# Vacuum gauge controller panel for an electron microscope

**Who needs it and why**
- Microscope operators must see the chamber's vacuum while they pump, and be warned when it fails.
- The product is a three-cornered cover panel that carries a cold cathode gauge controller and a pressure alarm. The sensor is already on the chamber.

**What it does**
- Shows 1e-9 to 1e-2 Torr: order of magnitude and direction of change at a glance.
- Feeds the sensor, which strikes at 3.5 kV, is rated for 5 kV and returns 0.5 nA to 0.1 mA. A short circuit may draw 0.2 mA at most.
- Has two adjustable pressure limits, each with a volt-free changeover contact. The first drives the alarm; the second is for the customer.
- Warns by light and sound, also when the gauge loses power. The sound can be muted alone.

**What it fits**
- A triangular outline to fill, point down: 356 mm between the top corners, sides 28° from vertical. Beyond both sloping sides there is room for a hand and a screwdriver.
- Three M4 points, 10 mm inside the right edge, 69, 182 and 327 mm from the top right corner.
- An earthed cover, 6.0 to 6.8 mm above the left half of the top edge, to be connected electrically yet lift off freely. Above the right half, 30 mm is free.
- 190 mm of depth behind the face, without the customer's cables.
- The controller takes a 92 mm square cut-out (IEC 61554) and is exchanged in ten minutes without soldering.
- Cables: IEC C13 mains (pushed home with 60 N), SHV, SMA, and 24 V DC from the microscope.

**Limits**
- 100 to 120 V, 12 W, 5 to 40 °C. No fan: vibration spoils images.
- Mains earth pin to touchable metal: 0.1 ohm at most.
- Mass: 3.2 kg at most, for fitting by one person.
- 200 a year. Factory cost 900 euros; all tooling together 5,000 euros.

## Design

## What the brief loads

Three things set the structure. The mains plug pushes the controller toward the operator with 60 N. The panel hangs from one sloping edge. Mains and 4 kV sit behind a panel that people touch.

The sensor sets the electronics. Its current spans more than five decades, and a cable fault may draw only 0.2 mA.

## A closed instrument in a folded panel

The electronics could be screwed straight to the back of the panel. That saves a case, but it leaves mains and high voltage open at the back and makes a ten-minute exchange impossible. So the controller gets its own earthed aluminium case, 92 mm square and 151 mm long, behind a 96 mm face.

The panel is 1.5 mm steel with a 30 mm left flange and a top wall 118 mm deep. An end wall is spot-welded in above the tip, and a screwed cover closes the left side. These sheets weigh about 1.6 kg. In 2 mm they would add 0.5 kg and take the product from about 2.8 to 3.3 kg, over the limit.

The controller and the alarm's switches sit on a separate subplate, 120 x 159 mm. With it off, an opening of 108 x 161 mm gives access to the alarm's wiring under the top wall.

## Holding the controller against the plug

Screws through the front plate lose: the plate overlaps the 92.6 mm cut-out by only 1.7 mm a side, and an M3 head needs 5.6 mm. Instead a ribbed steel channel slides in a dovetail along each side of the case. A thumb screw at the back drives it against the subplate, which is squeezed against the front plate. The channel's tab starts 1.5 mm clear of the rear plate, for take-up.

The inlet is off centre, so one channel takes about 42 N of the 60. The strip of subplate beside the cut-out is 13.7 mm wide and 2 mm thick. As a beam between its screws it carries 42 x 58.5 x 90.5 / 149 = 1,490 N mm, or about 160 MPa. Mild steel DC01 may yield at 140 MPa, so the subplate is S355. It can't be much thicker, because the snap-in rocker grips panels up to 2.3 mm.

## Seven decades at a glance

Digits give a value but hide the direction of change. A pointer shows both, so the face carries a moving-coil meter with a 93° sweep. The meter takes 74 mm of the face's height. The power switch, two view buttons, two lamps and two trimmers share the strip below.

The coil has 200 turns. At 1 mA and an estimated 0.2 T in the gap it gives 200 x 0.2 x 0.001 x 0.010 x 0.0145 = 5.8 micronewton metres. Two hairsprings of 0.0018 N mm/rad need 2 x 0.0018 x 1.62 rad = 0.0058 N mm at full scale, which matches. They also carry the coil's current. A closed aluminium former damps the swing.

## High voltage that can't bite

A bought 4.2 kV module feeds the sensor through 30 megohms. A short then draws 4,200 V / 30 megohms = 0.14 mA; 20 megohms would allow 0.21 mA.

The resistor has a price. At 0.1 mA it drops 3 kV, so the anode sags and current alone no longer gives the pressure. A 1.25 gigohm resistor therefore reports the anode voltage to the logarithmic amplifier as well. The high voltage runs in silicone leads and between PTFE posts, about 31 mm above the board. A tinned brass shield covers the amplifier's input.

## An alarm that fails loud

Relay 1 is held in while the pressure is good. When it drops, for pressure or for lost power, its closed contact starts the amber lamp and the buzzer from the microscope's separate 24 V. A toggle arms the alarm and a rocker mutes the buzzer alone. The alarm board hangs under the top wall on an insulating plate, clear of the controller.

The relays, a remote switch-off and the signal output use ten contacts, so the accessory connector is a 15-way D plug. Its hood has a side outlet and ends 170 mm behind the face. A straight hood and its cable bend would use up the remaining 20 mm.

## Earth paths

The inlet's earth goes to its own M4 stud on the bare rear plate. Each case cover has a tab screwed to that plate, with a toothed washer under the screw's head. Three stainless springs on the top wall stand 7.2 mm high and touch the neighbouring cover through its whole range of gaps.

## Processes for 200 a year

The tooling limit decides most of this.

- **Sheet parts** are laser-cut and folded, except for the ribbed channels, which are turret-punched. The panel's bends share one radius and get corner reliefs, and earth points are masked from paint.
- **Side rails** are extruded. One section holds the dovetail, board slot, cover grooves and screw ports, and one die makes both rails. A folded case would need extra pieces for most of these.
- **Meter case and bezel** are sintered in PA12, then tumbled and dyed. Two moulds would break the tooling limit. Printing asks for even walls, here mostly 1.5 mm, and no closed hollows.
- **Movement frame, dial and window** are milled.
- **Bought:** switches, lamps, transformer, high voltage module, connectors, magnet, pivots, jewels, hairsprings and fasteners.

## Order of assembly

1. Build and balance the movement; close it into the meter.
2. Join rails, meter and control board to the front plate. Slide in the main board, plugging in the power switch just before it is home, then fit the rear plate.
3. Connect the remaining wiring through the open top. Slide in the covers; test earth and insulation, and calibrate.
4. Weld and paint the panel. Fit the springs and the wired alarm plates.
5. Fit the subplate and push on its plugs while the cut-out is empty.
6. Clamp the controller, connect the relay cable and close the side cover.

## Check against the brief

- **Display:** not met yet: the dial has lines for all seven decades, but their figures aren't in the model and must be added. The narrowest decade is 3.3°, or 2.6 mm at the scale. With figures it shows the order of magnitude, but the top decade can't be read finely.
- **Sensor supply:** met by calculation. 4.2 kV x 1,250 / 1,280 = 4.1 kV reaches the unstruck sensor, and a short draws 0.14 mA. The measuring range is to be tested.
- **Limits and alarm:** the trimmers, plug and alarm wiring are drawn, but the model doesn't show the relays and their circuit. These must be added and checked, and the response to lost power is to be tested. The customer's contact shares the plug that the alarm's hood occupies, so its wires must go into that hood. The alarm's 6 mm cable fills the only outlet, so a hood with a second one is needed.
- **Outline and screw points:** met. The panel's edges lie on the outline, 353 mm wide over the blunted corners, with 5 mm holes at the three points. The side cover's screw heads stand 1.9 mm out into the free space on the left. A 10 mm lug with two 3.4 mm holes and the alarm's supply cable use the free height above the right half.
- **Neighbouring cover:** the springs are pressed 0.4 to 1.2 mm. Their force and lasting set are to be tested.
- **Depth:** met, 170 mm.
- **Cut-out and cables:** met. The cut-out is 92.6 mm. The rear plate has the C14 inlet, SHV and SMA jacks, and the alarm's own cable ends in a 24 V plug.
- **Ten-minute exchange:** to be tested. The side cover, hood, one cable clip and two thumb screws come off, besides the cables.
- **60 N push:** the subplate holds, with 160 MPa in its strip and up to about 200 because the inlet sits 15 mm above the clamps. The panel's ears under its screws take about 26 N x 14.3 mm / 3.6 mm³ = 100 MPa. The inlet sits 105 mm from the panel's line of screws, so the sheet there takes 6.3 N m. That is the weak spot: the stress round the three M4 screws must be worked out before release, and the push is to be tested.
- **Power and temperature:** an estimated 9 W at most. Over 0.07 m² of case at 10 W/m²K that is a rise of about 13 K, without a fan. At 100 V the transformer gives 18 x 100 / 115 = 15.7 V AC; whether the 15 V regulator holds on that is to be calculated. To be tested.
- **Earth, 0.1 ohm:** to be tested on every touchable piece. The side cover relies on its two screws, and the panel on the clamps' contact with the subplate. An earth lead from case to panel isn't in the model yet; it must be added if that contact fails.
- **Mass:** about 2.8 kg by estimate; to be weighed.
- **Cost and tooling:** not costed; a priced parts list and a quote for the die are still needed. Printed meter parts, laser-cut sheet and one shared rail section serve them. The hand-built movement works against them.

One flaw remains in view: the subplate is 2 mm shorter than its opening, which leaves 1 mm slots above and below. It must be lengthened to overlap there, as it does at the sides.

design.py (build123d, millimetres) builds the pieces and their assembly, and ends with product, the parts list, where each made piece names the folder of its shop programs. Its other words: bodies: what moves as one, the first standing still; joins: how the copies of a body hold; joints: a tree, each at 0 in the pose drawn; stops: copies that meet at the end of a range; loops: pins that close a linkage; springs: their two ends; order: each copy with the way it comes from, and how far; show: about six seconds of the product at work; stands: false if it is held, hung or bolted down; mounted: what a wall, door or bench holds; along: threaded on before the wire is fixed; part_of: the larger machine; yearly: how many are made in a year; spec: the ratings, loads, sizes and flows of such a product; harnesses: wires and cables with their ends, holds and runs, cut to length. Part 1 of 3:

FILE: design.py
"""Three-cornered microscope panel with a quarter-DIN cold cathode gauge controller and a pressure alarm."""
from math import cos, radians, sin, tan

from build123d import *

# Sizes count from the controller's middle on the panel's face: x right, y up, z toward the operator.

# Panel
SHEET = 1.5
BEND = 2 * SHEET
WIDTH, TOP, HALF_TIP = 356, 138, 28
TIP = TOP - WIDTH / 2 / tan(radians(HALF_TIP))
FLANGE, DEPTH, RELIEF, CORNER_LAP, PUNCH_ROOM, SEAM_LIP = 30, 118, 1.5, 2.2, 20, 1.4
END_WALL_X, END_WALL_Y, END_FOOT = (-35.5, 30), -123, 16
LUG, LUG_X, LUG_HOLE = 10, 176, 3.4
LUG_HOLES = [(TOP + 5.5, -12), (TOP + 5.5, 12 - DEPTH)]
MOUNT_HOLE, MOUNT_INSET, MOUNT_ALONG = 5, 10, (69, 182, 327)
COVER_ALONG, COVER_SCREWS, COVER_SCREW_Z = (4.6, 294), (48, 245), -20
SPRING_T, SPRING_W, SPRING_H, SPRING_Z = 0.3, 6, 8, -12
SPRING_FOOT, SPRING_PEAK, SPRING_TOE = 12.5, 20.3, (-23.5, 3.2)
SPRING_XS = [-110.4 + 31.3 * i for i in range(3)]
M3_CLEAR, CLINCH_HOLE, COUNTERSINK, NUT_H, WASHER_T = 3.4, 4.2, 6.72, 2.4, 0.5

# Subplate
SUB_W, SUB_H, SUB_T, SUB_Y = 120, 159, 2, 16
SUB_SCREWS = [(x, SUB_Y + y) for x in (-39.7, 39.7) for y in (-74.5, 74.5)]
OPENING_W, OPENING_H = 108, 161
CUTOUT = 92.6  # IEC 61554: 92 +0.8
SWITCH_Y, SWITCH_PITCH = 70.3, 31.5
TOGGLE_THREAD, LAMP_THREAD, ROCKER_HOLE, TOGGLE_LEAN = 12, 6, (13, 19.2), 10
KEYWAY, KEY_AT = 2, (0, TOGGLE_THREAD / 2 + 0.2)  # in the toggle's bush
ROCKER_GRIP = SUB_T + 0.3  # its barbs catch behind the painted subplate
SPADE_W, SPADE_T, SPADE_L = 4.8, 0.8, 7  # IEC 61210 tabs on the switches and the inlet
TOGGLE_BACK, TOGGLE_TABS, ROCKER_BACK, ROCKER_TABS = -21, 18, -14, 10  # the tabs' roots and pitch
LAMP_BACK, LAMP_TABS = -19, 3  # solder lugs

# Controller case
FACE_SIZE, FRONT_T, BODY, RAIL_L, REAR_T, CASE_COVER_T = 96, 2, 92, 151, 1.5, 1
FRONT_Z, REAR_Z = SUB_T + FRONT_T, SUB_T - RAIL_L
PORT_X, PORT_Y, PORT_CORE, PORT_TAP = 43, 38.5, 2.5, 12
PORTS = [(x, y) for x in (-PORT_X, PORT_X) for y in (-PORT_Y, PORT_Y)]
RAIL_WALL, RAIL_IN, GROOVE_Y, SHELF_Y = 1.5, 40.3, 43.5, 35.7
COVER_Y = GROOVE_Y + CASE_COVER_T + 0.15
REAR_H, TAB_X, TAB_Y, TAB_W = 84, 20, 37.4, 12  # the covers slide over the rear plate
TAB_SCREWS = [(TAB_X, TAB_Y), (-TAB_X, -TAB_Y)]
CLAMP_T, CLAMP_R, CLAMP_X, CLAMP_WEB, CLAMP_TAB = 1, 1.5, 49.2, 15.4, 8.2
CLAMP_WINGS, WING, WING_ANGLE, TAKE_UP = 140, 7.1, 42, 1.5
CLAMP_L = CLAMP_T + TAKE_UP + REAR_T - REAR_Z
RIB_L, RIB_W, RIB_H, RIB_AT = 100, 2, 0.8, 95

# Rear connectors, seen from behind
INLET, INLET_HOLE, INLET_SCREWS, INLET_BACK = (17.5, 15), (27.4, 31.4), (-18, 18), -18
INLET_TABS = [(-7, 9), (7, -7.5), (0, -3.5)]  # fused live, neutral, earth; IEC 60320: with the earth pin up, live is on the left
BOARD_T, DSUB_AXIS, DSUB_SCREWS, DSUB_FOOT = 1.6, 6.3, (-16.65, 16.65), 2.5
DSUB, CALIBRATE = (17, BOARD_T + DSUB_AXIS - SHELF_Y), [(x, BOARD_T + 5.4 - SHELF_Y) for x in (-12.2, -6)]
SHV, SHV_THREAD, SMA, SMA_THREAD, EARTH = (-28, -2), 9.5, (-28, DSUB[1]), 6.35, (-20, 30)
SHV_FLAT, SHV_TAIL, SMA_FLAT, SMA_REACH, REAR_CLIP = 4.05, -22, 2.8, 9, (-19, 18)
EARTH_NUT_H, RING_T = 3.2, 0.8  # the M4 stud's nuts; a crimped ring's tongue
MAINS_SLEEVE, MAINS_LEAN = 5.5, 25  # live and neutral in one sleeve; their clip leans toward the boards
JACK_THREAD, JACK_PITCH, JACK_H = 2.84, 0.635, 4.8  # 4-40 UNC
HOOD_EAR, HOOD_NECK, HOOD_OUTLET = 4.5, 15, Pos(-5, 0, 9.5) * Rot(0, 0, 35) * Rot(-90, 0, 0)

# Controls
POWER, POWER_SLOT, POWER_THROW = (-24, -38.3), (10.5, 5), 4
BUTTONS, LAMPS, TRIMMERS = ([(x, y), (x + 25, y)] for x, y in ((-8.6, -37), (0.4, -37), (7.2, -38.3)))
BUTTON_STROKE, SPACER = 1.5, 8

# Pins and places on the controller's boards
POWER_PINS = [(-2.5, 0), (2.5, 0)]
BUTTON_PINS = [(0, -2.54), (0, 0), (0, 2.54)]
LAMP_PINS = [(0, -1.27), (0, 1.27)]
TRIMMER_PINS = [(0, -0.54), (0, 2), (0, 4.54)]
CONTROL_RIBBON, METER_PADS = (17.5, -30.7), [(36, -20), (36, -23.5)]
RIBBON_PINS, RIBBON_Z, TRANSITION_W = [(2.54 * i, y) for i in range(-2, 3) for y in (1.27, -1.27)], 4, 5.1
RIBBON_NETS = "+15V COM SIGNAL COM WIPER1 SET1 WIPER2 SET2 RELAY1 RELAY2"
VH_PITCH = 3.96  # JST VH, outer ways only: three ways at the switch and four at the transformer, so the plugs can't be swapped
SWITCH_HEADER, MAINS_HEADER = [(-24 + i * VH_PITCH, -32.5) for i in (-1, 1)], [(-12 + i * VH_PITCH, 36) for i in (-1.5, 1.5)]
MAIN_W, MAIN_FRONT, MAIN_BACK, MAIN_RIBBON = 88, 31, -REAR_Z - 0.3, (16.5, 37)
RAIL_POST_Y, RAIL_POST_L, BRACKET_AT, BRACKET_T, BRACKET_FOOT = 23, 6, 36, 1.5, 6
BRACKET_X, BRACKET_H = BODY / 2 - RAIL_POST_L, SHELF_Y - BOARD_T - RAIL_POST_Y
BRACKET_SCREWS = [(side * (BRACKET_X - BRACKET_FOOT), BRACKET_AT) for side in (1, -1)]
TRANSFORMER, TRANSFORMER_SCREWS = (-17, 61), [(-17.5, 0), (17.5, 0)]
TRANSFORMER_PINS = [(-10, -12.5), (10, -12.5), (-5, 12.5), (5, 12.5)]
CONVERTER, CONVERTER_H, CONVERTER_LEAD, CONVERTER_PINS = (24, 60), 13, (1, 5), [(-6, -13), (0, -13), (6, -13)]
REGULATOR, REGULATOR_PINS, SINK_T = (-29, 89), [(2.54, 0), (0, 0), (-2.54, 0)], 1.2
REGULATOR_TAB = Pos(0, -3.2, 16.2) * Rot(-90, 0, 0)  # TO-220: its hole, on its back
LIMITER, LIMITER_PITCH, DIVIDER_REACH, LEAD, LEAD_Z = (25, 94.7), 25.4, 9, 0.8, 31
INSULATORS = [(LIMITER[0], LIMITER[1] + side * LIMITER_PITCH / 2) for side in (-1, 1)]
DIVIDER = (LIMITER[0] - DIVIDER_REACH, INSULATORS[1][1])
DSUB_PINS = [(2.77 * (3.5 - i), -10.54) for i in range(8)] + [(2.77 * (3 - i), -7.7) for i in range(7)]
DSUB_ON_BOARD, DSUB_FEET = (-DSUB[0], -REAR_Z), [(x, -9.5) for x in DSUB_SCREWS]
SMA_ON_BOARD, SMA_PINS = (-SMA[0], -REAR_Z - SMA_REACH), [(0, 0)] + [(x, y) for x in (-2.54, 2.54) for y in (-2.54, 2.54)]
SHIELD, SHIELD_W, SHIELD_L, SHIELD_H, SHIELD_T = (19, 124), 34, 22, 6, 0.3
SHIELD_PINS = [(side * (SHIELD_W - SHIELD_T) / 2, 0) for side in (-1, 1)]

# Meter; z counts from the front plate
METER_W, METER_H, METER_Y, METER_T, WALL = 94, 74, 6.5, 11, 1.5
WINDOW_W, WINDOW_H, WINDOW_Y, WINDOW_SEAT, WINDOW_T = 93, 41, 21.6, 8.5, 6
BARREL, BARREL_HOLE, BARREL_L, BARREL_Y, STUD_SQUARE = 66, 68, 29.5, 4.5, 57.2
STUDS = [(x * STUD_SQUARE / 2, BARREL_Y + y * STUD_SQUARE / 2) for y in (-1, 1) for x in (-1, 1)]
BEZEL_SCREWS, TERMINALS, PILOT = [(-38, -17), (38, -17)], [(-19, 8), (19, 8)], 1.75
TOP_SCREWS, BOSS, TERMINAL_SEAT, THIN_NUT = [(-32, 41.2), (32, 41.2)], 4.4, 2 * WALL - BARREL_L, 2.5
RING_SEAT, TAG_REACH, TAG_H, TAG_EYE = -BARREL_L - 1 - THIN_NUT, 6.5, 5, 3.8
LEAD_BRIDGE, BRIDGE_H = (14, -6), 3.5
PIVOT_Y, SWEEP, OVERTRAVEL, PEG_R, PEG = -12, 93, 2, 15, 1.5
DIAL_Z, DIAL_T, SCALE_IN, SCALE_OUT, DECADE_OUT, LINE, VEE = 2.1, 0.8, 39.4, 44.8, 47.5, 0.5, 60
LINE_DEPTH = LINE / 2 / tan(radians(VEE / 2))
DECADES = [-46.5, -32.7, -20, -7.4, 8.6, 32, 43.2, 46.5]
TICKS = [-42.2, -38.2, -34, -29, -25.3, -21.5, -16.3, -12.5, -8.6, -3.5, 1, 6.4, 14, 22.2, 29.6, 37.4, 40.6, 44.8]
POINTER_L, POINTER_W, FOIL = 49.5, 0.5, 0.3
CRANK_AT, CRANK, TAIL_L, TAIL_ANGLES, WEIGHT_AT, WEIGHT_L = 6.5, 2.4, 15.5, (-17, 17), 9.7, 3
ZERO_DROP, ZERO_HEAD, ZERO_SHANK, ZERO_SEAT, ZERO_BOSS, ZERO_PIN, ECCENTRIC = 7.3, 6.2, 4, 10.1, 9.1, 1.5, 1.2
ZERO_END, ZERO_TIP, CLIP_H = 7, 5.2, 1.3

# Movement; z counts from the magnet's middle
MAGNET_Z, MAGNET_D, MAGNET_L, RING_BORE, RING_D, RING_CHAMFER = -5.6, 11.5, 10, 17, 21, 0.9
FORMER, FORMER_WALL, FORMER_W, FORMER_R, COIL = 14, 0.4, 3, 1, 15
POINTER_Z, HAIR_Z, HAIR_R, BRIDGE_IN, BRIDGE_OUT = 7.9, 8.8, 3.9, 10, 11.8
FRAME_T, FRAME_W, LEG_GAP, LUG_GAP, EAR_SPAN, EAR_X, EAR_T, EAR_HOLE, GRUB_L = 4, 16.4, 12.4, 9.8, 34, 14.5, 2, 2.3, 3
STAFF, STAFF_END, PIVOT_TIP, PIVOT_END, END_PLAY, JEWEL_IN, JEWEL_OUT = 1, 9, 0.08, 9.8, 0.03, 9.35, 13.7
SHOE_ARC, SHOE_FLAT, BOW, BOW_PRESSED = 116, 0.5, 0.7, 0.5
POST_X, POST_BUSH = HAIR_R + 0.5, 2

# Alarm, on the inside of the top wall; x and y count from the board's middle, z from the wall
ALARM_AT, STANDOFF, PHENOLIC = (75, -59), 8.5, 2  # its place in the panel
ALARM_W, ALARM_H = 50, 70
ALARM_SCREWS = [(x, y) for x in (-21, 21) for y in (-30.5, 30.5)]
PLATE_SCREWS, SPARE_POST = [(x, y) for x in (-7, 32) for y in (-40, 40)], (36, 0)
TIE_SCREWS, TIE_POSTS = [(-46, -9.5), (-62, -9.5)], [(-41.5, -2), (-35, -9.5), (-41.5, -17)]
BUZZER, BUZZER_D, BUZZER_H, BUZZER_PINS = (2.5, -20.5), 28, 14, [(-7.5, 0), (7.5, 0)]
FEED_PADS = [(-22.7, 19.4 - 5.08 * i) for i in range(4)]
LAMP_PADS, MUTE_PADS = [(4.6, 32.3), (9.7, 32.3)], [(22.7, 11.3), (22.7, 6.2)]
GROMMET, GROMMET_HOLE, GROMMET_BORE = (-40, -41), 11, 8
SUPPLY_CABLE, RELAY_CABLE, SQUEEZE = 5, 6, 0.4
RELAY_CLIP, RELAY_LEAN, CLIP_REACH, CLIP_EYE = (-96, -28), -65, 9, 4.3
LOOM_MOUNTS, MOUNT_H = [(-36, 47), (-75, 47)], 9
WASHERED = PLATE_SCREWS + [TIE_SCREWS[1], RELAY_CLIP]
STANDOFFS = WASHERED + TIE_SCREWS[:1] + LOOM_MOUNTS

FLIP = Rot(0, 180, 0)
SLOPE_X, SLOPE_Y = sin(radians(HALF_TIP)), cos(radians(HALF_TIP))
FACE = Pos(0, 0, -TIP - BEND / tan(radians(2 * HALF_TIP)) * SLOPE_Y) * Rot(90, 0, 0)
LEFT_SIDE = Plane((-WIDTH / 2, TOP, 0), x_dir=(SLOPE_X, -SLOPE_Y, 0), z_dir=(-SLOPE_Y, -SLOPE_X, 0))
RIGHT_EDGE = Pos(WIDTH / 2, TOP) * Rot(0, 0, -90 - HALF_TIP)
TOP_WALL = Plane((ALARM_AT[0], TOP - SHEET, ALARM_AT[1]), x_dir=(1, 0, 0), z_dir=(0, -1, 0))
CUT = Mode.SUBTRACT


def rod(d, low, high, at=((0, 0),), mode=Mode.ADD):
    with Locations(*[(x, y, (low + high) / 2) for x, y in at]):
        Cylinder(d / 2, high - low, mode=mode)


def block(w, h, low, high, at=((0, 0),), mode=Mode.ADD):
    with Locations(*[(x, y, (low + high) / 2) for x, y in at]):
        Box(w, h, high - low, mode=mode)


def hexagon(flats, low, high):
    with BuildSketch(Plane.XY.offset(low)) as outline:
        RegularPolygon(flats / 2, 6, major_radius=False)
    extrude(outline.sketch, high - low)


def holes(d, places, origin=(0, 0)):
    with Locations(origin), Locations(*places):
        Circle(d / 2, mode=CUT)


def flange(start, end, leg, t, angle=90, laps=(0, 0), radius=None):
    """Bend, of radius t if none is given, and its leg, folded down on the right of an edge; laps lengthen the leg's ends."""
    radius = radius or t
    along = Vector(end) - Vector(start)
    root = Plane(Vector(end), x_dir=along.cross(Vector(0, 0, 1)), z_dir=-along)
    with BuildPart() as bent:
        with BuildSketch(Plane.YZ):
            Rectangle(t, along.length, align=(Align.MAX, Align.MIN))
        revolve(axis=Axis((0, -t - radius, 0), (0, 0, -1)), revolution_arc=angle)
        with Locations(Pos(0, -t - radius) * Rot(0, 0, -angle) * Pos(0, radius, -laps[1])):
            Box(leg, t, along.length + sum(laps), align=Align.MIN)
    return root.location * bent.part


# The panel

def make_panel():
    corner = Vector(BEND / tan(radians(45 - HALF_TIP / 2)) - WIDTH / 2, TOP - BEND)
    tip = Vector(0, TIP) + Vector(SLOPE_X, SLOPE_Y) * BEND / sin(radians(2 * HALF_TIP))
    with BuildPart() as panel:
        with BuildSketch():
            Polygon(((TOP - BEND - TIP) * SLOPE_X / SLOPE_Y, TOP - BEND), corner, tip, align=None)
            with Locations((0, SUB_Y)):
                Rectangle(OPENING_W, OPENING_H, mode=CUT)
            for x, y in SUB_SCREWS:  # ears for the subplate's screws
                with Locations((x, y)):
                    SlotCenterPoint((x / 5, 0), (0, 0), 9.6)
            holes(MOUNT_HOLE, [RIGHT_EDGE * Pos(along, -MOUNT_INSET) for along in MOUNT_ALONG])
        extrude(amount=-SHEET)
        relief = (tip - corner).normalized() * RELIEF
        add(flange(corner + relief, tip - relief, FLANGE - BEND, SHEET, laps=(RELIEF + CORNER_LAP, RELIEF)))
        add(flange((LUG_X - BEND, corner.Y), corner + (PUNCH_ROOM, 0), DEPTH - BEND, SHEET, laps=(0, PUNCH_ROOM + CORNER_LAP)))
        with Locations(corner + (PUNCH_ROOM / 2, 0)):  # a slit seam lets the punch pass the flange
            block(PUNCH_ROOM, 2 * SEAM_LIP, -SHEET, 0)
            block(PUNCH_ROOM, SHEET, -BEND, SEAM_LIP - BEND, [(0, BEND - SHEET / 2)])
        with Locations(Plane.XZ.offset(SHEET - TOP)):
            add(flange((LUG_X - BEND, -DEPTH), (LUG_X - BEND, -BEND), LUG - SHEET, SHEET))
            rod(CLINCH_HOLE, -SHEET, 0, [(x, SPRING_Z) for x in SPRING_XS], CUT)
        with Locations(Plane.YZ):
            rod(LUG_HOLE, LUG_X - SHEET, LUG_X, LUG_HOLES, CUT)
        with Locations(LEFT_SIDE):
            rod(M3_CLEAR + 0.2, -SHEET, 0, [(along, COVER_SCREW_Z) for along in COVER_SCREWS], CUT)
        with Locations(TOP_WALL):
            rod(CLINCH_HOLE, -SHEET, 0, STANDOFFS, CUT)
            rod(GROMMET_HOLE, -SHEET, 0, [GROMMET], CUT)
        rod(CLINCH_HOLE, -SHEET, 0, SUB_SCREWS, CUT)
    return panel.part


def make_end_wall():
    left, right = END_WALL_X
    with BuildPart() as wall:
        block(right - left, END_FOOT, -SHEET, 0, [((left + right) / 2, END_FOOT / 2)])
        add(flange((left, 0), (right, 0), DEPTH - SHEET - BEND, SHEET))
        with Locations(Plane.XZ.offset(BEND)):  # stiffening lip
            add(flange((right, SHEET - DEPTH), (right, -BEND - RELIEF), END_FOOT, SHEET, laps=(0, BEND + RELIEF - 0.3)))
    return wall.part


def make_side_cover():
    with BuildPart() as cover:
        with BuildSketch():
            with Locations((COVER_ALONG[0], -DEPTH)):
                Rectangle(COVER_ALONG[1] - COVER_ALONG[0], DEPTH - 2.5 * SHEET, align=Align.MIN)
            fillet(vertices(), 1)
            holes(CLINCH_HOLE, [(along, COVER_SCREW_Z) for along in COVER_SCREWS])
        extrude(amount=SHEET)
    return cover.part


def make_earthing_spring():  # gives 2 mm before its toe lands
    foot = SPRING_T / 2
    with BuildPart() as spring:
        with BuildSketch(Plane.XZ):
            with BuildLine():
                FilletPolyline((4.5, foot), (-SPRING_FOOT, foot), (-SPRING_PEAK, SPRING_H), SPRING_TOE, radius=1.65)
            trace(line_width=SPRING_T)
        extrude(amount=SPRING_W / 2, both=True)
        rod(M3_CLEAR, 0, SPRING_T, mode=CUT)
    return spring.part


def make_subplate():
    with BuildPart() as plate:
        with BuildSketch():
            with Locations((0, SUB_Y)):
                RectangleRounded(SUB_W, SUB_H, 2.5)
            Rectangle(CUTOUT, CUTOUT, mode=CUT)
            holes(M3_CLEAR, SUB_SCREWS)
            holes(TOGGLE_THREAD + 0.2, [(-SWITCH_PITCH, SWITCH_Y)])
            with Locations((-SWITCH_PITCH, SWITCH_Y)), Locations(KEY_AT):  # keys the toggle
                Rectangle(KEYWAY - 0.2, KEYWAY - 0.2)
            holes(LAMP_THREAD + 0.2, [(SWITCH_PITCH, SWITCH_Y)])
            with Locations((0, SWITCH_Y)):
                Rectangle(*ROCKER_HOLE, mode=CUT)
        extrude(amount=SUB_T)
    return plate.part


# The controller

def make_front_plate():
    with BuildPart() as plate:
        with BuildSketch():
            RectangleRounded(FACE_SIZE, FACE_SIZE, 0.5)
            holes(BARREL_HOLE, [(0, BARREL_Y)])
            holes(M3_CLEAR, STUDS)
            holes(5, BEZEL_SCREWS)
            holes(2.6, TOP_SCREWS)
            holes(6.3, BUTTONS)
            holes(5.4, LAMPS)
            holes(3.5, TRIMMERS)
            with Locations(POWER):
                Rectangle(*POWER_SLOT, mode=CUT)
        extrude(amount=-FRONT_T)
        with Locations(*PORTS):
            CounterSinkHole(M3_CLEAR / 2, COUNTERSINK / 2, counter_sink_angle=90)  # ISO 10642 M3
    return plate.part


def make_side_rail():
    out, inside = BODY / 2, BODY / 2 - RAIL_WALL
    rib, lip = SHELF_Y - BOARD_T - 0.4, GROOVE_Y + CASE_COVER_T + 0.3
    ports = [(PORT_X, y) for y in (-PORT_Y, 0, PORT_Y)]
    with BuildPart() as rail:
        with BuildSketch():
            half = [(RAIL_IN, 2.8), (41.3, 3.8), (41.3, 16.4), (inside, 16.4),  # behind the clamp's track
                    (inside, rib - 1.5), (RAIL_IN, rib - 1.5), (RAIL_IN, rib), (inside, rib),  # the board's slot
                    (inside, SHELF_Y), (RAIL_IN, SHELF_Y), (RAIL_IN, 41), (42, GROOVE_Y),  # corner boss
                    (inside, GROOVE_Y), (inside, lip), (42, lip), (42, out), (out, out),  # the cover's groove
                    (out, 13.4), (45.3, 13.4), (43.85, 15), (42.7, 15), (42.7, 2.8), (out, 2.8)]  # the clamp's dovetail
            Polygon(*half, *[(x, -y) for x, y in reversed(half)], align=None)
            fillet(vertices(), 0.4)
            holes(PORT_CORE, ports)
            with Locations((PORT_X - 2, -PORT_Y), (PORT_X + 2, 0), (PORT_X - 2, PORT_Y)):
                Rectangle(4, PORT_CORE / 2, mode=CUT)
        extrude(amount=RAIL_L)
        rod(3, 0, PORT_TAP, ports, CUT)
        rod(3, RAIL_L - PORT_TAP, RAIL_L, ports[::2], CUT)
        with Locations(Plane.YZ):  # for flush standoffs
            rod(CLINCH_HOLE, inside, out, [(y, -REAR_Z - BRACKET_AT) for y in (-RAIL_POST_Y, RAIL_POST_Y)], CUT)
    return rail.part


def make_case_cover():
    root, drop = RAIL_L / 2 + REAR_T - CASE_COVER_T, COVER_Y - TAB_Y
    with BuildPart() as cover:
        with BuildSketch():
            RectangleRounded(BODY - 2 * RAIL_WALL - 1, RAIL_L - 1, 1)
            with Locations((-TAB_X, root / 2)):
                Rectangle(TAB_W, root)
        extrude(amount=-CASE_COVER_T)
        add(flange((TAB_W / 2 - TAB_X, root), (-TAB_W / 2 - TAB_X, root), drop + 2.5, CASE_COVER_T))
        with Locations(Plane.XZ.offset(-root)):
            rod(M3_CLEAR, -2 * CASE_COVER_T, 0, [(-TAB_X, -drop)], CUT)
    return cover.part


def make_rear_plate():
    with BuildPart() as plate:
        with BuildSketch():
            RectangleRounded(BODY, REAR_H, 3)
            with GridLocations(BODY, 0, 2, 1):  # the clamps and their screws pass here
                Rectangle(7, 34, mode=CUT)
            holes(4, [(-PORT_X, 0), (PORT_X, 0)])
            holes(M3_CLEAR, PORTS)
            holes(4.5, [EARTH])
            holes(CLINCH_HOLE, [REAR_CLIP] + TAB_SCREWS)
            holes(3, CALIBRATE)
            for place, d, flat in ((SHV, SHV_THREAD, SHV_FLAT), (SMA, SMA_THREAD, SMA_FLAT)):  # D holes: the jacks can't turn
                holes(d + 0.2, [place])
                with Locations(Vector(place) + (0, flat + 0.1)):
                    Rectangle(d, 1, align=(Align.CENTER, Align.MIN))
            with Locations(INLET):  # IEC 60320 C14 with fuse drawer
                RectangleRounded(*INLET_HOLE, 0.5, mode=CUT)
                holes(M3_CLEAR, [(x, 0) for x in INLET_SCREWS])
            with Locations(DSUB):  # DA-15
                RectangleRounded(27, 10.4, 2, mode=CUT)
                holes(3.2, [(x, 0) for x in DSUB_SCREWS])
        extrude(amount=-REAR_T)
    return plate.part


def make_clamp():
    half, web = CLAMP_WEB / 2, CLAMP_L - CLAMP_T - CLAMP_R
    with BuildPart() as clamp:
        block(web, CLAMP_WEB, -CLAMP_T, 0, [(web / 2, 0)])
        add(flange((0, -half), (CLAMP_WINGS, -half), WING, CLAMP_T, WING_ANGLE, radius=CLAMP_R))
        add(flange((CLAMP_WINGS, half), (0, half), WING, CLAMP_T, WING_ANGLE, radius=CLAMP_R))
        add(flange((web, -half), (web, half), CLAMP_TAB, CLAMP_T, radius=CLAMP_R))
        for level, mode in ((0, Mode.ADD), (-CLAMP_T, CUT)):
            with BuildSketch(Plane.XY.offset(level)), Locations((RIB_AT, 0)):
                SlotOverall(RIB_L + 2 * RIB_H, RIB_W + 2 * RIB_H)
            extrude(amount=RIB_H, taper=45, mode=mode)
        with Locations(Plane.YZ):
            rod(M3_CLEAR, web, CLAMP_L, [(0, PORT_X - CLAMP_X)], CUT)
    return clamp.part


def make_main_board():
    with BuildPart() as board:
        with BuildSketch():
            with Locations((0, (MAIN_FRONT + MAIN_BACK) / 2)):
                Rectangle(MAIN_W, MAIN_BACK - MAIN_FRONT)
            with Locations((TAB_X, MAIN_BACK)):  # clears the bottom cover's nut
                RectangleRounded(7.6, 8, 1, mode=CUT)
            holes(M3_CLEAR, BRACKET_SCREWS)
            holes(3.2, INSULATORS)
            holes(1.1, [DIVIDER])
            holes(1.3, SMA_PINS, SMA_ON_BOARD)
            holes(3.2, DSUB_FEET, DSUB_ON_BOARD)
            holes(1.1, TRANSFORMER_PINS, TRANSFORMER)
            holes(2.4, TRANSFORMER_SCREWS, TRANSFORMER)
            holes(1.1, CONVERTER_PINS, CONVERTER)
            holes(1.1, REGULATOR_PINS, REGULATOR)
            holes(0.9, DSUB_PINS, DSUB_ON_BOARD)
            holes(1.3, SHIELD_PINS, SHIELD)
        extrude(amount=BOARD_T)
    return board.part


def make_shield():
    x, y = SHIELD_W / 2 - 2 * SHIELD_T, SHIELD_L / 2 - 2 * SHIELD_T
    corners = [Vector(x, y), Vector(-x, y), Vector(-x, -y), Vector(x, -y)]
    with BuildPart() as shield:
        block(2 * x, 2 * y, -SHIELD_T, 0)
        for a, b in zip(corners, corners[1:] + corners[:1]):
            relief = (b - a).normalized() * SHIELD_T
            add(flange(a + relief, b - relief, SHIELD_H - 2 * SHIELD_T, SHIELD_T))
        block(SHIELD_T, 1, -SHIELD_H - 3, -SHIELD_H, SHIELD_PINS)
    return shield.part


def make_control_board():
    with BuildPart() as board:
        with BuildSketch():
            with Locations((0, -29.5)):
                Rectangle(79, 26)
            holes(BARREL_HOLE, [(0, BARREL_Y)])
            holes(3.2, STUDS[:2])
            holes(1.3, POWER_PINS, POWER)
            holes(0.8, RIBBON_PINS, CONTROL_RIBBON)
            for places, pins in ((BUTTONS, BUTTON_PINS), (LAMPS, LAMP_PINS), (TRIMMERS, TRIMMER_PINS)):
                for place in places:
                    holes(0.9, pins, place)
        extrude(amount=BOARD_T)
    return board.part


# The meter

def make_meter_case():
    towers, seat, floor = [(-EAR_X, PIVOT_Y), (EAR_X, PIVOT_Y)], MAGNET_Z + MAGNET_L / 2, WALL - BARREL_L
    with BuildPart() as case:
        block(METER_W - 2 * WALL - 0.6, METER_H - 2 * WALL - 0.6, 0, WALL, [(0, METER_Y)])
        block(4, 34, WALL, DIAL_Z, [(-39, WINDOW_Y), (39, WINDOW_Y)])
        rod(BARREL, -BARREL_L, 0, [(0, BARREL_Y)])
        rod(BARREL - 2 * WALL, floor, WALL, [(0, BARREL_Y)], CUT)
        rod(6, floor, seat, towers)
        rod(PILOT, seat - 6, seat, towers, CUT)
        rod(3.1, 0, WALL, STUDS, CUT)
        rod(2.4, 0, WALL, BEZEL_SCREWS, CUT)
        rod(BOSS + 0.8, 0, WALL, TOP_SCREWS, CUT)
        block(12.3, 11, floor, TERMINAL_SEAT + 4, TERMINALS)  # two cheeks keep each terminal's head and tag from turning
        block(8.3, 11, TERMINAL_SEAT, TERMINAL_SEAT + 4, TERMINALS, CUT)
        rod(5.2, -BARREL_L, TERMINAL_SEAT, TERMINALS, CUT)
        block(4 + 2 * WALL, 4, -BARREL_L - BRIDGE_H, -BARREL_L, [LEAD_BRIDGE])  # the meter's leads are tied to this bridge
        block(4, 4, WALL - BARREL_L - BRIDGE_H, -BARREL_L, [LEAD_BRIDGE], CUT)
    return case.part


def make_meter_bezel():
    ledge, roof = WINDOW_SEAT - WALL, METER_T - WALL
    low, high = METER_Y - METER_H / 2 + WALL, WINDOW_Y - WINDOW_H / 2 - WALL
    zero = [(0, PIVOT_Y - ZERO_DROP)]
    peg = (Pos(0, PIVOT_Y) * Rot(0, 0, SWEEP / 2 + OVERTRAVEL) * Pos(-(PEG + POINTER_W) / 2, PEG_R)).position
    with BuildPart() as bezel:
        with BuildSketch(), Locations((0, METER_Y)):
            RectangleRounded(METER_W, METER_H, 0.8)
        extrude(amount=METER_T)
        block(METER_W - 2 * WALL, METER_H - 2 * WALL, 0, ledge, [(0, METER_Y)], CUT)
        block(METER_W - 2 * WALL, high - low, ledge, roof, [(0, (low + high) / 2)], CUT)
        block(METER_W, WINDOW_H + 0.6, WINDOW_SEAT, METER_T, [(0, WINDOW_Y)], CUT)
        block(WINDOW_W - 3.8, WINDOW_H - 5.4, ledge, WINDOW_SEAT, [(0, WINDOW_Y - 0.5)], CUT)
        rod(5, WALL, roof, BEZEL_SCREWS)
        rod(PILOT, WALL, roof, BEZEL_SCREWS, CUT)
        rod(BOSS, 0, ledge, TOP_SCREWS)  # screwed to the front plate
        rod(PILOT, 0, ledge, TOP_SCREWS, CUT)
        rod(PEG, DIAL_Z, roof, [(peg.X, peg.Y), (-peg.X, peg.Y)])  # the pointer's stops
        rod(ZERO_HEAD + 2.6, ZERO_BOSS, roof, zero)
        rod(ZERO_HEAD + 0.5, ZERO_SEAT, METER_T, zero, CUT)
        rod(ZERO_SHANK + 0.4, ZERO_BOSS, ZERO_SEAT, zero, CUT)
    return bezel.part


def make_meter_window():
    with BuildPart() as window:
        with BuildSketch():
            RectangleRounded(WINDOW_W, WINDOW_H, 0.8)
        extrude(amount=WINDOW_T)
        with BuildSketch():
            RectangleRounded(WINDOW_W - 2 * WALL, WINDOW_H - 2 * WALL, 2.2)  # the cutter's corners
        extrude(amount=WINDOW_T - WALL, mode=CUT)
    return window.part


def make_dial():
    with BuildPart() as dial:
        with BuildSketch():
            with Locations((0, 32.2)):
                RectangleRounded(METER_W - 2 * WALL - 0.8, 42, 1)
            holes(BOSS + 0.8, TOP_SCREWS, (0, -PIVOT_Y))
        extrude(amount=DIAL_T)
        with BuildSketch(Plane.XZ.rotated((0, 0, 90 - SWEEP / 2))), Locations((SCALE_IN, DIAL_T), (SCALE_OUT, DIAL_T)):
            Polygon((-LINE / 2, 0), (0, -LINE_DEPTH), (LINE / 2, 0), align=None)
        revolve(revolution_arc=SWEEP, mode=CUT)
        with BuildSketch(Plane.XY.offset(DIAL_T)):
            for angles, reach in ((DECADES, DECADE_OUT), (TICKS, SCALE_OUT)):
                with Locations(*[Rot(0, 0, 90 - angle) * Pos((SCALE_IN + reach) / 2, 0) for angle in angles]):
                    SlotCenterToCenter(reach - SCALE_IN, LINE - 0.02)
        extrude(amount=0.05 - LINE_DEPTH, taper=VEE / 2, mode=CUT)
    return dial.part


def make_pointer():
    low, high = FOIL / 2, FOIL / 2 + CRANK
    with BuildPart() as pointer:
        with BuildSketch(Plane.YZ):  # cranked to run 1.8 over the dial
            with BuildLine():
                FilletPolyline((-TAIL_L, low), (CRANK_AT, low), (CRANK_AT + CRANK, high), (POINTER_L, high), radius=0.75)
            trace(line_width=FOIL)
        extrude(amount=TAIL_L, both=True)
        with BuildSketch():
            Circle(1.8)
            Rectangle(POINTER_W, POINTER_L, align=(Align.CENTER, Align.MIN))
            with Locations(*[Rot(0, 0, angle) for angle in TAIL_ANGLES]):  # a weight slides on each arm
                Rectangle(POINTER_W, TAIL_L, align=(Align.CENTER, Align.MAX))
            Circle(STAFF / 2 + 0.05, mode=CUT)
        extrude(amount=high + FOIL, mode=Mode.INTERSECT)
    return pointer.part


def make_movement_frame():
    gap, end = LEG_GAP, MAGNET_L / 2
    with BuildPart() as frame:
        with BuildSketch(Plane.XZ) as outline:
            RectangleRounded(FRAME_W, 2 * BRIDGE_OUT, 1)
            with Locations((0, end + EAR_T / 2)):
                Rectangle(EAR_SPAN, EAR_T)
            fillet([v for v in outline.vertices() if abs(v.X) < EAR_X and abs(v.Y - end) < 1.5 * EAR_T], 1.1)
        extrude(amount=FRAME_T / 2, both=True)
        with BuildSketch(Plane.XZ):
            with Locations((0, -end)):
                RectangleRounded(gap, BRIDGE_IN + end, 1.1, align=(Align.CENTER, Align.MIN))
                SlotOverall(MAGNET_D + 2.4, 2.2, align=(Align.CENTER, Align.MIN))  # frees the magnet's edge
                Rectangle(LUG_GAP, 5)  # between the two lugs that seat it
            with Locations((0, -BRIDGE_IN)):
                RectangleRounded(gap, 3, 1.1, align=(Align.CENTER, Align.MIN))
        extrude(amount=FRAME_T / 2, both=True, mode=CUT)
        for low, high in ((BRIDGE_IN, BRIDGE_OUT), (-BRIDGE_OUT, -BRIDGE_IN)):
            rod(2, low, high, mode=CUT)
        with Locations(Plane.YZ):  # two set screws centre the magnet and key it by its grooves
            rod(2, -FRAME_W / 2, FRAME_W / 2, mode=CUT)
        rod(POST_BUSH, -BRIDGE_OUT, 0.5 - BRIDGE_IN, [(POST_X, 0)], CUT)
        rod(EAR_HOLE, end, end + EAR_T, [(-EAR_X, 0), (EAR_X, 0)], CUT)
    return frame.part


def make_pole_shoe():  # evens the field, so that the pointer's angle follows the current
    with BuildPart() as shoe:
        with BuildSketch():
            with BuildLine():
                arc = CenterArc((0, 0), (MAGNET_D + FOIL) / 2 + 0.02, 90 - SHOE_ARC / 2, SHOE_ARC)
                for end, way in ((0, -1), (1, 1)):
                    Line(arc @ end, arc @ end + way * SHOE_FLAT * (arc % end))
            trace(line_width=FOIL)
        extrude(amount=MAGNET_L / 2, both=True)
    return shoe.part


def make_return_ring():
    with BuildPart() as ring:
        Cylinder(RING_D / 2, MAGNET_L)
        Hole(RING_BORE / 2)
        chamfer(ring.edges().group_by(Axis.Z)[-1].sort_by(SortBy.RADIUS)[0], RING_CHAMFER)
    return ring.part


def make_coil_former():  # a closed turn that damps the swing
    with BuildPart() as former:
        with BuildSketch(Plane.YZ):
            RectangleRounded(FORMER, FORMER, FORMER_R)
            offset(amount=-FORMER_WALL, mode=CUT)
        extrude(amount=FORMER_W / 2, both=True)
    return former.part


def make_coil():
    with BuildPart() as coil:
        with BuildSketch(Plane.YZ):
            RectangleRounded(COIL, COIL, FORMER_R + (COIL - FORMER) / 2)
            RectangleRounded(FORMER, FORMER, FORMER_R, mode=CUT)
        extrude(amount=FORMER_W / 2 - 0.2, both=True)
    return coil.part


def make_zero_lever():
    arm = HAIR_R - FOIL
    with BuildPart() as lever:
        with BuildSketch():
            Circle(2.4)
            Rectangle(1.6, arm, align=(Align.CENTER, Align.MIN))
            Rectangle(3.8, ZERO_DROP + 2.5, align=(Align.CENTER, Align.MAX))
            Circle(1.1, mode=CUT)
            with Locations((0, -ZERO_DROP - 1)):
                SlotOverall(7.6, ZERO_PIN + 0.3, rotation=90, mode=CUT)
        extrude(amount=-FOIL)
        add(flange((0.8, arm), (-0.8, arm), BRIDGE_OUT - HAIR_Z, FOIL))
    return lever.part


def make_zero_screw():
    with BuildPart() as screw:
        rod(ZERO_HEAD, ZERO_SEAT, METER_T)
        rod(ZERO_SHANK, ZERO_END, ZERO_SEAT)
        rod(ZERO_PIN, ZERO_TIP, ZERO_END, [(0, -ECCENTRIC)])
        chamfer(screw.edges().sort_by(Axis.Z)[0], 0.5)  # leads the pin into the lever's slot
        block(4.5, 0.7, METER_T - 0.5, METER_T, mode=CUT)
    return screw.part


# The alarm

def make_insulating_plate():
    with BuildPart() as plate:
        with BuildSketch():
            with Locations((7.5, 0)):
                RectangleRounded(67, 89, 0.5)
            holes(M3_CLEAR, PLATE_SCREWS + ALARM_SCREWS + [SPARE_POST])
        extrude(amount=PHENOLIC)
    return plate.part


def make_terminal_plate():
    with BuildPart() as plate:
        with BuildSketch():
            with Locations((-49, -9.5)):
                RectangleRounded(38, 28, 0.5)
            holes(M3_CLEAR, TIE_SCREWS + TIE_POSTS)
        extrude(amount=PHENOLIC)
    return plate.part


def make_alarm_board():
    with BuildPart() as board:
        with BuildSketch():
            Rectangle(ALARM_W, ALARM_H)
            holes(3.2, ALARM_SCREWS)
            holes(1.1, BUZZER_PINS, BUZZER)
        extrude(amount=BOARD_T)
    return board.part


# Bought fasteners

def make_screw(d, length, head, height):
    with BuildPart() as screw:
        rod(head, 0, height)
        fillet(screw.edges().sort_by(Axis.Z)[-1], 0.6 * height)
        rod(d, -length, 0)
        for w, h in ((0.55 * head, 0.22 * d), (0.22 * d, 0.55 * head)):
            block(w, h, 0.4 * height, height, mode=CUT)
    return screw.part


def make_truss_screw():
    with BuildPart() as screw:
        with BuildSketch(Plane.XZ):
            with BuildLine():
                Polyline((0, 1.9), (0, -6), (1.5, -6), (1.5, 0), (3.45, 0), (3.45, 0.3))
                RadiusArc((0, 1.9), (3.45, 0.3), 4.6)
            make_face()
        revolve()
        for w, h in ((3, 0.7), (0.7, 3)):
            block(w, h, 0.5, 2, mode=CUT)
    return screw.part


def make_front_screw():
    with BuildPart() as screw:
        Cone(1.5, COUNTERSINK / 2, 1.86, align=(Align.CENTER, Align.CENTER, Align.MAX))
        rod(3, -10, -1.86)
        with BuildSketch():
            RegularPolygon(1, 6, major_radius=False)
        extrude(amount=-1.3, mode=CUT)
    return screw.part


def make_thumb_screw():
    with BuildPart() as screw:
        with BuildSketch(Plane.XY.offset(2.5)):
            Circle(4.8)
            with PolarLocations(4.9, 24):
                Rectangle(0.6, 0.6, rotation=45, mode=CUT)
        extrude(amount=5.5)
        rod(8, 0, 2.5)
        rod(3, -12, 0)
    return screw.part


def make_nut(d, flats, height):
    with BuildPart() as nut:
        hexagon(flats, 0, height)
        rod(d, 0, height, mode=CUT)
    return nut.part


def make_washer(bore, d, height):
    with BuildPart() as washer:
        rod(d, 0, height)
        rod(bore, 0, height, mode=CUT)
    return washer.part


def make_stepped(*steps):
    """A round part from its diameters, each with its two ends."""
    with BuildPart() as part:
        for step in steps:
            rod(*step)
    return part.part


def make_clinch_nut():
    with BuildPart() as nut:
        add(make_stepped((6.3, 0, 1.5), (CLINCH_HOLE, -0.9, 0)))
        Hole(1.5)
    return nut.part


def make_meter_stud():
    with BuildPart() as stud:
        with BuildSketch():
            Polygon(*[Vector(1.8 - 0.3 * (i % 2), 0).rotate(Axis.Z, 15 * i) for i in range(24)], align=None)  # knurl
        extrude(amount=WALL)
        add(make_stepped((5.5, WALL, WALL + 0.5), (3, -16, WALL)))
    return stud.part


def make_jack_screw():
    with BuildPart() as screw:
        hexagon(5, 0, JACK_H)
        rod(JACK_THREAD, -6.5, 0)
        rod(JACK_THREAD, 0.8, JACK_H, mode=CUT)
    return screw.part


def make_meter_terminal():
    with BuildPart() as bolt:
        hexagon(8, 0, 3.5)
        rod(5, -12, 0)
    return bolt.part


def make_board_bracket():
    with BuildPart() as bracket:
        block(10, 7, 0, BRACKET_T, [(-5, 0)])
        block(BRACKET_T, 7, 0, BRACKET_H + 4, [(-BRACKET_T / 2, 0)])
        rod(3, 0, BRACKET_T, [(-BRACKET_FOOT, 0)], CUT)
        with Locations(Plane.YZ):
            rod(3.8, -BRACKET_T, 0, [(0, BRACKET_H)], CUT)
    return bracket.part


def make_grommet():
    with BuildPart() as grommet:
        rod(GROMMET_HOLE, -SHEET, 0)
        rod(14, 0, 1.5)
        rod(14, -SHEET - 1.5, -SHEET)
        Hole(GROMMET_BORE / 2)
        fillet(grommet.edges().filter_by(GeomType.CIRCLE).group_by(SortBy.RADIUS)[0], 1.5)
    return grommet.part


def make_tie_mount():  # the tie passes through it, over its screw's head
    with BuildPart() as mount:
        rod(8.5, 0, MOUNT_H)
        rod(6, PHENOLIC, MOUNT_H, mode=CUT)
        block(8.5, 3, MOUNT_H - 3.5, MOUNT_H - 1.5, mode=CUT)
        rod(M3_CLEAR, 0, PHENOLIC, mode=CUT)
    return mount.part


def make_cable_clip(cable):
    with BuildPart() as clip:
        block(CLIP_REACH + 4, 8, 0, PHENOLIC, [(CLIP_REACH / 2 - 2, 0)])
        with Locations(Pos(CLIP_REACH, 0, CLIP_EYE) * Rot(90, 0, 0)):
            rod(cable + 2, -4, 4)
            rod(cable - SQUEEZE, -4, 4, mode=CUT)
        rod(M3_CLEAR, 0, PHENOLIC, mode=CUT)
    return clip.part

def make_solder_tag(bore, d, t):  # its tail stands up for the iron
    with BuildPart() as tag:
        rod(d, 0, t)
        block(TAG_REACH, 2.4, 0, t, [(-TAG_REACH / 2, 0)])
        block(t, 2.4, 0, TAG_H, [(-TAG_REACH, 0)])
        rod(bore, 0, t, mode=CUT)
        with Locations(Plane.YZ):
            rod(1.2, -TAG_REACH - t, t - TAG_REACH, [(0, TAG_EYE)], CUT)
    return tag.part


# Bought switches, lamps and electric units

def make_toggle_switch():
    with BuildPart() as switch:
        block(17, 28, TOGGLE_BACK, -SUB_T)
        block(SPADE_W, SPADE_T, TOGGLE_BACK - SPADE_L, TOGGLE_BACK, [(0, side * TOGGLE_TABS / 2) for side in (-1, 1)])
        rod(TOGGLE_THREAD, -SUB_T, 3.4)
        chamfer(switch.edges().sort_by(Axis.Z)[-1], 0.6)
        rod(7.1, -3.6, 3.4, mode=CUT)
        block(KEYWAY, KEYWAY, -SUB_T, 3.4, [KEY_AT], CUT)
    return switch.part


def make_toggle_lever():
    with BuildPart() as lever:
        Cone(1.7, 2.7, 19, align=(Align.CENTER, Align.CENTER, Align.MIN))
        fillet(lever.edges().sort_by(Axis.Z)[-1], 2.2)
        Sphere(3.5)
    return lever.part


def make_rocker_switch():
    w, h = ROCKER_HOLE
    with BuildPart() as switch:
        block(15.5, 21, 0, 2)
        chamfer(switch.edges().group_by(Axis.Z)[-1], 0.4)
        block(w - 0.2, h - 0.2, ROCKER_BACK, 0)
        block(5, h + 0.8, -ROCKER_GRIP - 1.5, -ROCKER_GRIP)
        block(SPADE_W, SPADE_T, ROCKER_BACK - SPADE_L, ROCKER_BACK, [(0, side * ROCKER_TABS / 2) for side in (-1, 1)])
        block(11.7, 12.4, -7.2, 2, mode=CUT)
    return switch.part


def make_rocker_paddle():
    with BuildPart() as paddle:
        with BuildSketch(Plane.YZ):
            Ellipse(5.3, 7)
        extrude(amount=5.75, both=True)
    return paddle.part


def make_lamp_holder():
    with BuildPart() as holder:
        hexagon(8, 0, 1.5)
        with Locations((0, 0, 3.5)):
            Cone(3.9, 2.9, 4)
        rod(LAMP_THREAD, -14, 0)
        block(0.5, 2, LAMP_BACK, -14, [(side * LAMP_TABS / 2, 0) for side in (-1, 1)])
        rod(4.2, 3, 5.5, mode=CUT)
    return holder.part


def make_lens(d, height):
    with BuildPart() as lens:
        rod(d, 0, height)
        fillet(lens.edges().sort_by(Axis.Z)[-1], 0.48 * d)
    return lens.part


def make_set_lamp():
    with BuildPart() as lamp:
        with Locations((0, 0, 4.4)):
            add(make_lens(5, 8.6))
            rod(5.8, 0, 1)
        rod(0.6, -3, 4.4, LAMP_PINS)
    return lamp.part


def make_power_switch():
    with BuildPart() as switch:
        block(15, 7, 0, SPACER - 0.3)
        block(5.6 + POWER_THROW, 4.4, 4, SPACER, mode=CUT)
        rod(1, -5, 0, POWER_PINS)
    return switch.part


def make_power_slider():
    with BuildPart() as slider:
        block(5.6, 4.2, 4, SPACER + FRONT_T)
        block(0.5, 4.2, SPACER + FRONT_T - 0.4, SPACER + FRONT_T, [(x, 0) for x in (-1.4, 0, 1.4)], CUT)
    return slider.part


def make_view_switch():
    with BuildPart() as switch:
        block(7, 7.6, 0, 6.5)
        rod(3.1, 3.5 - BUTTON_STROKE, 6.5, mode=CUT)
        rod(0.6, -3, 0, BUTTON_PINS)
    return switch.part


def make_view_button():
    with BuildPart() as button:
        rod(3, 3.5, SPACER)
        rod(5.5, SPACER, 13)
        fillet(button.edges().sort_by(Axis.Z)[-1], 0.5)
    return button.part


def make_trimmer():
    with BuildPart() as trimmer:
        block(4.5, 7, 0, 6.7, [TRIMMER_PINS[1]])
        rod(1.6, 2, 6.7, mode=CUT)
        rod(0.6, -3, 0, TRIMMER_PINS)
    return trimmer.part


def make_trimmer_screw():
    with BuildPart() as screw:
        rod(1.5, 2, 6.7)
        rod(2.4, 6.7, 8.7)
        block(2.4, 0.5, 8, 8.7, mode=CUT)
    return screw.part


def make_buzzer():
    with BuildPart() as buzzer:
        rod(BUZZER_D, 0, BUZZER_H)
        fillet(buzzer.edges().sort_by(Axis.Z)[-1], 0.5)
        with BuildSketch(Plane.XY.offset(BUZZER_H)):
            for angle in (5, 65, 115, 155, 190, 240, 285, 325):
                with Locations(Rot(0, 0, angle) * Pos(11, 0)):
                    SlotOverall(12, 2.6)
            Circle(3)
        extrude(amount=-1, mode=CUT)
        rod(2.6, BUZZER_H - 5, BUZZER_H, [(0, -10), (0, 0), (0, 10)], CUT)
        rod(0.8, -3.5, 0, BUZZER_PINS)
    return buzzer.part


def make_transformer():  # EI 42
    with BuildPart() as transformer:
        block(44, 37, 0, 33)
        fillet(transformer.edges().filter_by(Axis.Z), 2)
        rod(0.8, -3.5, 0, TRANSFORMER_PINS)
        rod(PILOT, 0, 7, TRANSFORMER_SCREWS, CUT)
    return transformer.part


def make_converter():
    with BuildPart() as converter:
        block(22, 32, 0, CONVERTER_H)
        rod(0.8, -3, 0, CONVERTER_PINS)
    return converter.part


def make_regulator():
    with BuildPart() as regulator:
        with Locations(REGULATOR_TAB):
            block(10, 15.6, 0, 1.3, [(0, 5)])
            block(10, 9.2, 0, 4.5, [(0, 8.2)])
            rod(3.7, 0, 1.3, mode=CUT)
        rod(LEAD, -3, 4, REGULATOR_PINS)
    return regulator.part


def make_heat_sink():
    with BuildPart() as sink:
        block(13.2, 19, -SINK_T, 12.7 - SINK_T, [(0, 4)])
        block(13.2 - 2 * SINK_T, 19, 0, 12.7, [(0, 4)], CUT)
        rod(3.7, -SINK_T, 0, mode=CUT)
    return sink.part


def make_insulator():
    with BuildPart() as post:
        hexagon(7, 0, 2)
        add(make_stepped((6.4, 2, 27), (3, 27, LEAD_Z + 2)))
        for w, h in ((LEAD, 3), (3, LEAD)):
            block(w, h, LEAD_Z - LEAD / 2, LEAD_Z + 2, mode=CUT)
        rod(3, 0, 5.5, mode=CUT)
    return post.part


def make_limiter():
    return make_stepped((6.8, -9, 9), (LEAD, -LIMITER_PITCH / 2 - 1, LIMITER_PITCH / 2 + 1))


def make_divider():
    with BuildPart() as resistor:
        add(make_stepped((7, 0, 27), (LEAD, -3, LEAD_Z + 2 * LEAD)))
        with Locations(Plane.YZ):
            rod(LEAD, 0, DIVIDER_REACH + 1, [(0, LEAD_Z + LEAD)])
    return resistor.part


def make_ribbon_transition():
    with BuildPart() as connector:
        block(17.8, TRANSITION_W, 0, 5.6)
        rod(0.5, -3, 0, RIBBON_PINS)
    return connector.part


def make_inlet():  # IEC 60320 C14
    with BuildPart() as inlet:
        with BuildSketch():
            RectangleRounded(30, 34, 2)
            SlotOverall(44, 10)
        extrude(amount=3)
        with Locations(*[(x, 0, 3) for x in INLET_SCREWS]):
            CounterSinkHole(M3_CLEAR / 2, COUNTERSINK / 2, counter_sink_angle=90)
        block(INLET_HOLE[0] - 0.4, INLET_HOLE[1] - 0.4, INLET_BACK, 0)
        with BuildSketch(Plane.XY.offset(3)) as mouth:
            with Locations((0, -5.5)):
                Rectangle(24.4, 16.4)
            chamfer(mouth.vertices().group_by(Axis.Y)[-1], 4.5)
        extrude(amount=-17, mode=CUT)
        block(2, 4, -14, -2, [(-7, -7.5), (7, -7.5)])
        block(2, 4, -14, 1, [(0, -3.5)])  # the earth pin makes first
        block(SPADE_T, SPADE_W, INLET_BACK - SPADE_L, INLET_BACK, INLET_TABS)
        block(23, 9, 3, 4, [(0, 10)])  # fuse drawer
    return inlet.part


def make_shv_socket():
    with BuildPart() as socket:
        add(make_stepped((9.6, 2, 15), (12.7, 0, 2), (SHV_THREAD, -8, 0), (6, -18, -8), (1.5, SHV_TAIL, -18)))
        with Locations(Pos(0, 0, 11) * Rot(90, 0, 0)):
            rod(2, -5.5, 5.5)
        rod(8.3, 3, 15, mode=CUT)
        rod(1.3, 3, 9)
        block(SHV_THREAD, 2, -8, 0, [(0, SHV_FLAT + 1)], CUT)
    return socket.part


def make_sma_socket():
    with BuildPart() as socket:
        rod(SMA_THREAD, 0, 11)
        block(SMA_THREAD, 2, 0, 11, [(0, SMA_FLAT + 1)], CUT)
        rod(4.6, 9, 11, mode=CUT)
        hexagon(8, -2, 0)
        rod(6, -SMA_REACH, -2)
        with Locations(Pos(0, 0, -SMA_REACH) * Rot(90, 0, 0)):
            block(7, 7, -3.5, DSUB_AXIS)
            rod(1, DSUB_AXIS, DSUB_AXIS + 3.2, SMA_PINS)
    return socket.part


def d_shell(w, h):
    with BuildSketch() as shell:
        Trapezoid(w, h, 80, rotation=180)
        fillet(shell.vertices(), 2)
    return shell.sketch


def make_accessory_plug():  # DA-15
    with BuildPart() as plug:
        block(39.2, 2 * DSUB_AXIS, -12.4, 0)
        extrude(d_shell(26.8, 9.2), 6)
        extrude(d_shell(26, 8.4), 6, mode=CUT)
        rod(JACK_THREAD, -6, 0, [(x, 0) for x in DSUB_SCREWS], CUT)
        with Locations(Plane.XZ):
            block(7, 7, -DSUB_AXIS, DSUB_AXIS - DSUB_FOOT, DSUB_FEET, CUT)
            rod(3.2, 0, DSUB_AXIS, DSUB_FEET, CUT)
            rod(0.6, DSUB_AXIS, DSUB_AXIS + 3, DSUB_PINS)
    return plug.part


def make_harness_socket():  # DA-15
    with BuildPart() as socket:
        block(39.2, 2 * DSUB_AXIS, 0, 0.8)
        extrude(d_shell(25.8, 8.2), -6)
        extrude(d_shell(26.8, 9.2), 4)
        rod(3.2, 0, 0.8, [(x, 0) for x in DSUB_SCREWS], CUT)
    return socket.part


def make_hood():
    with BuildPart() as hood:
        block(40, 15, 0.8, HOOD_EAR)
        block(28, 15, HOOD_EAR, 15)
        fillet(hood.edges().group_by(Axis.Z)[-1], 1)
        with Locations(HOOD_OUTLET):
            rod(RELAY_CABLE + 2.8, 0, HOOD_NECK)
            rod(RELAY_CABLE - SQUEEZE, 0, HOOD_NECK, mode=CUT)
        extrude(d_shell(27, 9.4), 4.2, mode=CUT)
        block(24, 8, 0, 13.5, mode=CUT)
        rod(3.2, 0, HOOD_EAR, [(x, 0) for x in DSUB_SCREWS], CUT)
    return hood.part


def make_supply_plug():
    with BuildPart() as plug:
        add(make_stepped((11, 0, 8), (16, 8, 26), (19, 26, 36)))
        with Locations(Pos(0, 0, 4) * Rot(90, 0, 0)):
            rod(3, -8, 8)
            rod(5.5, 8, 10)
        rod(SUPPLY_CABLE - SQUEEZE, 0, 2, mode=CUT)
        rod(14, 30, 36, mode=CUT)
        rod(1.5, 30, 35, [(-3, -2), (3, -2), (0, 3)])
    return plug.part


def make_magnet():  # grooved between its poles
    with BuildPart() as magnet:
        Cylinder(MAGNET_D / 2, MAGNET_L)
        with GridLocations(FRAME_W - GRUB_L, 0, 2, 1):
            Box(GRUB_L, 2.1, MAGNET_L, mode=CUT)
    return magnet.part


def make_pivot():
    with BuildPart() as pivot:
        add(make_stepped((2.4, COIL / 2, POINTER_Z), (STAFF, POINTER_Z, STAFF_END)))
        with Locations((0, 0, (STAFF_END + PIVOT_END) / 2)):
            Cone(STAFF / 2, PIVOT_TIP / 2, PIVOT_END - STAFF_END)
    return pivot.part


def make_bowed_washer():  # at its free height
    t, r = 0.08, 2.3
    with BuildPart() as washer:
        with BuildSketch(Plane.YZ):
            with BuildLine():
                ThreePointArc((-r - t, 0), (0, BOW - t / 2), (r + t, 0))
            trace(line_width=t)
        extrude(amount=r + t, both=True)
        rod(2 * r, -t, 1, mode=Mode.INTERSECT)
        rod(2.2, -t, 1, mode=CUT)
    return washer.part
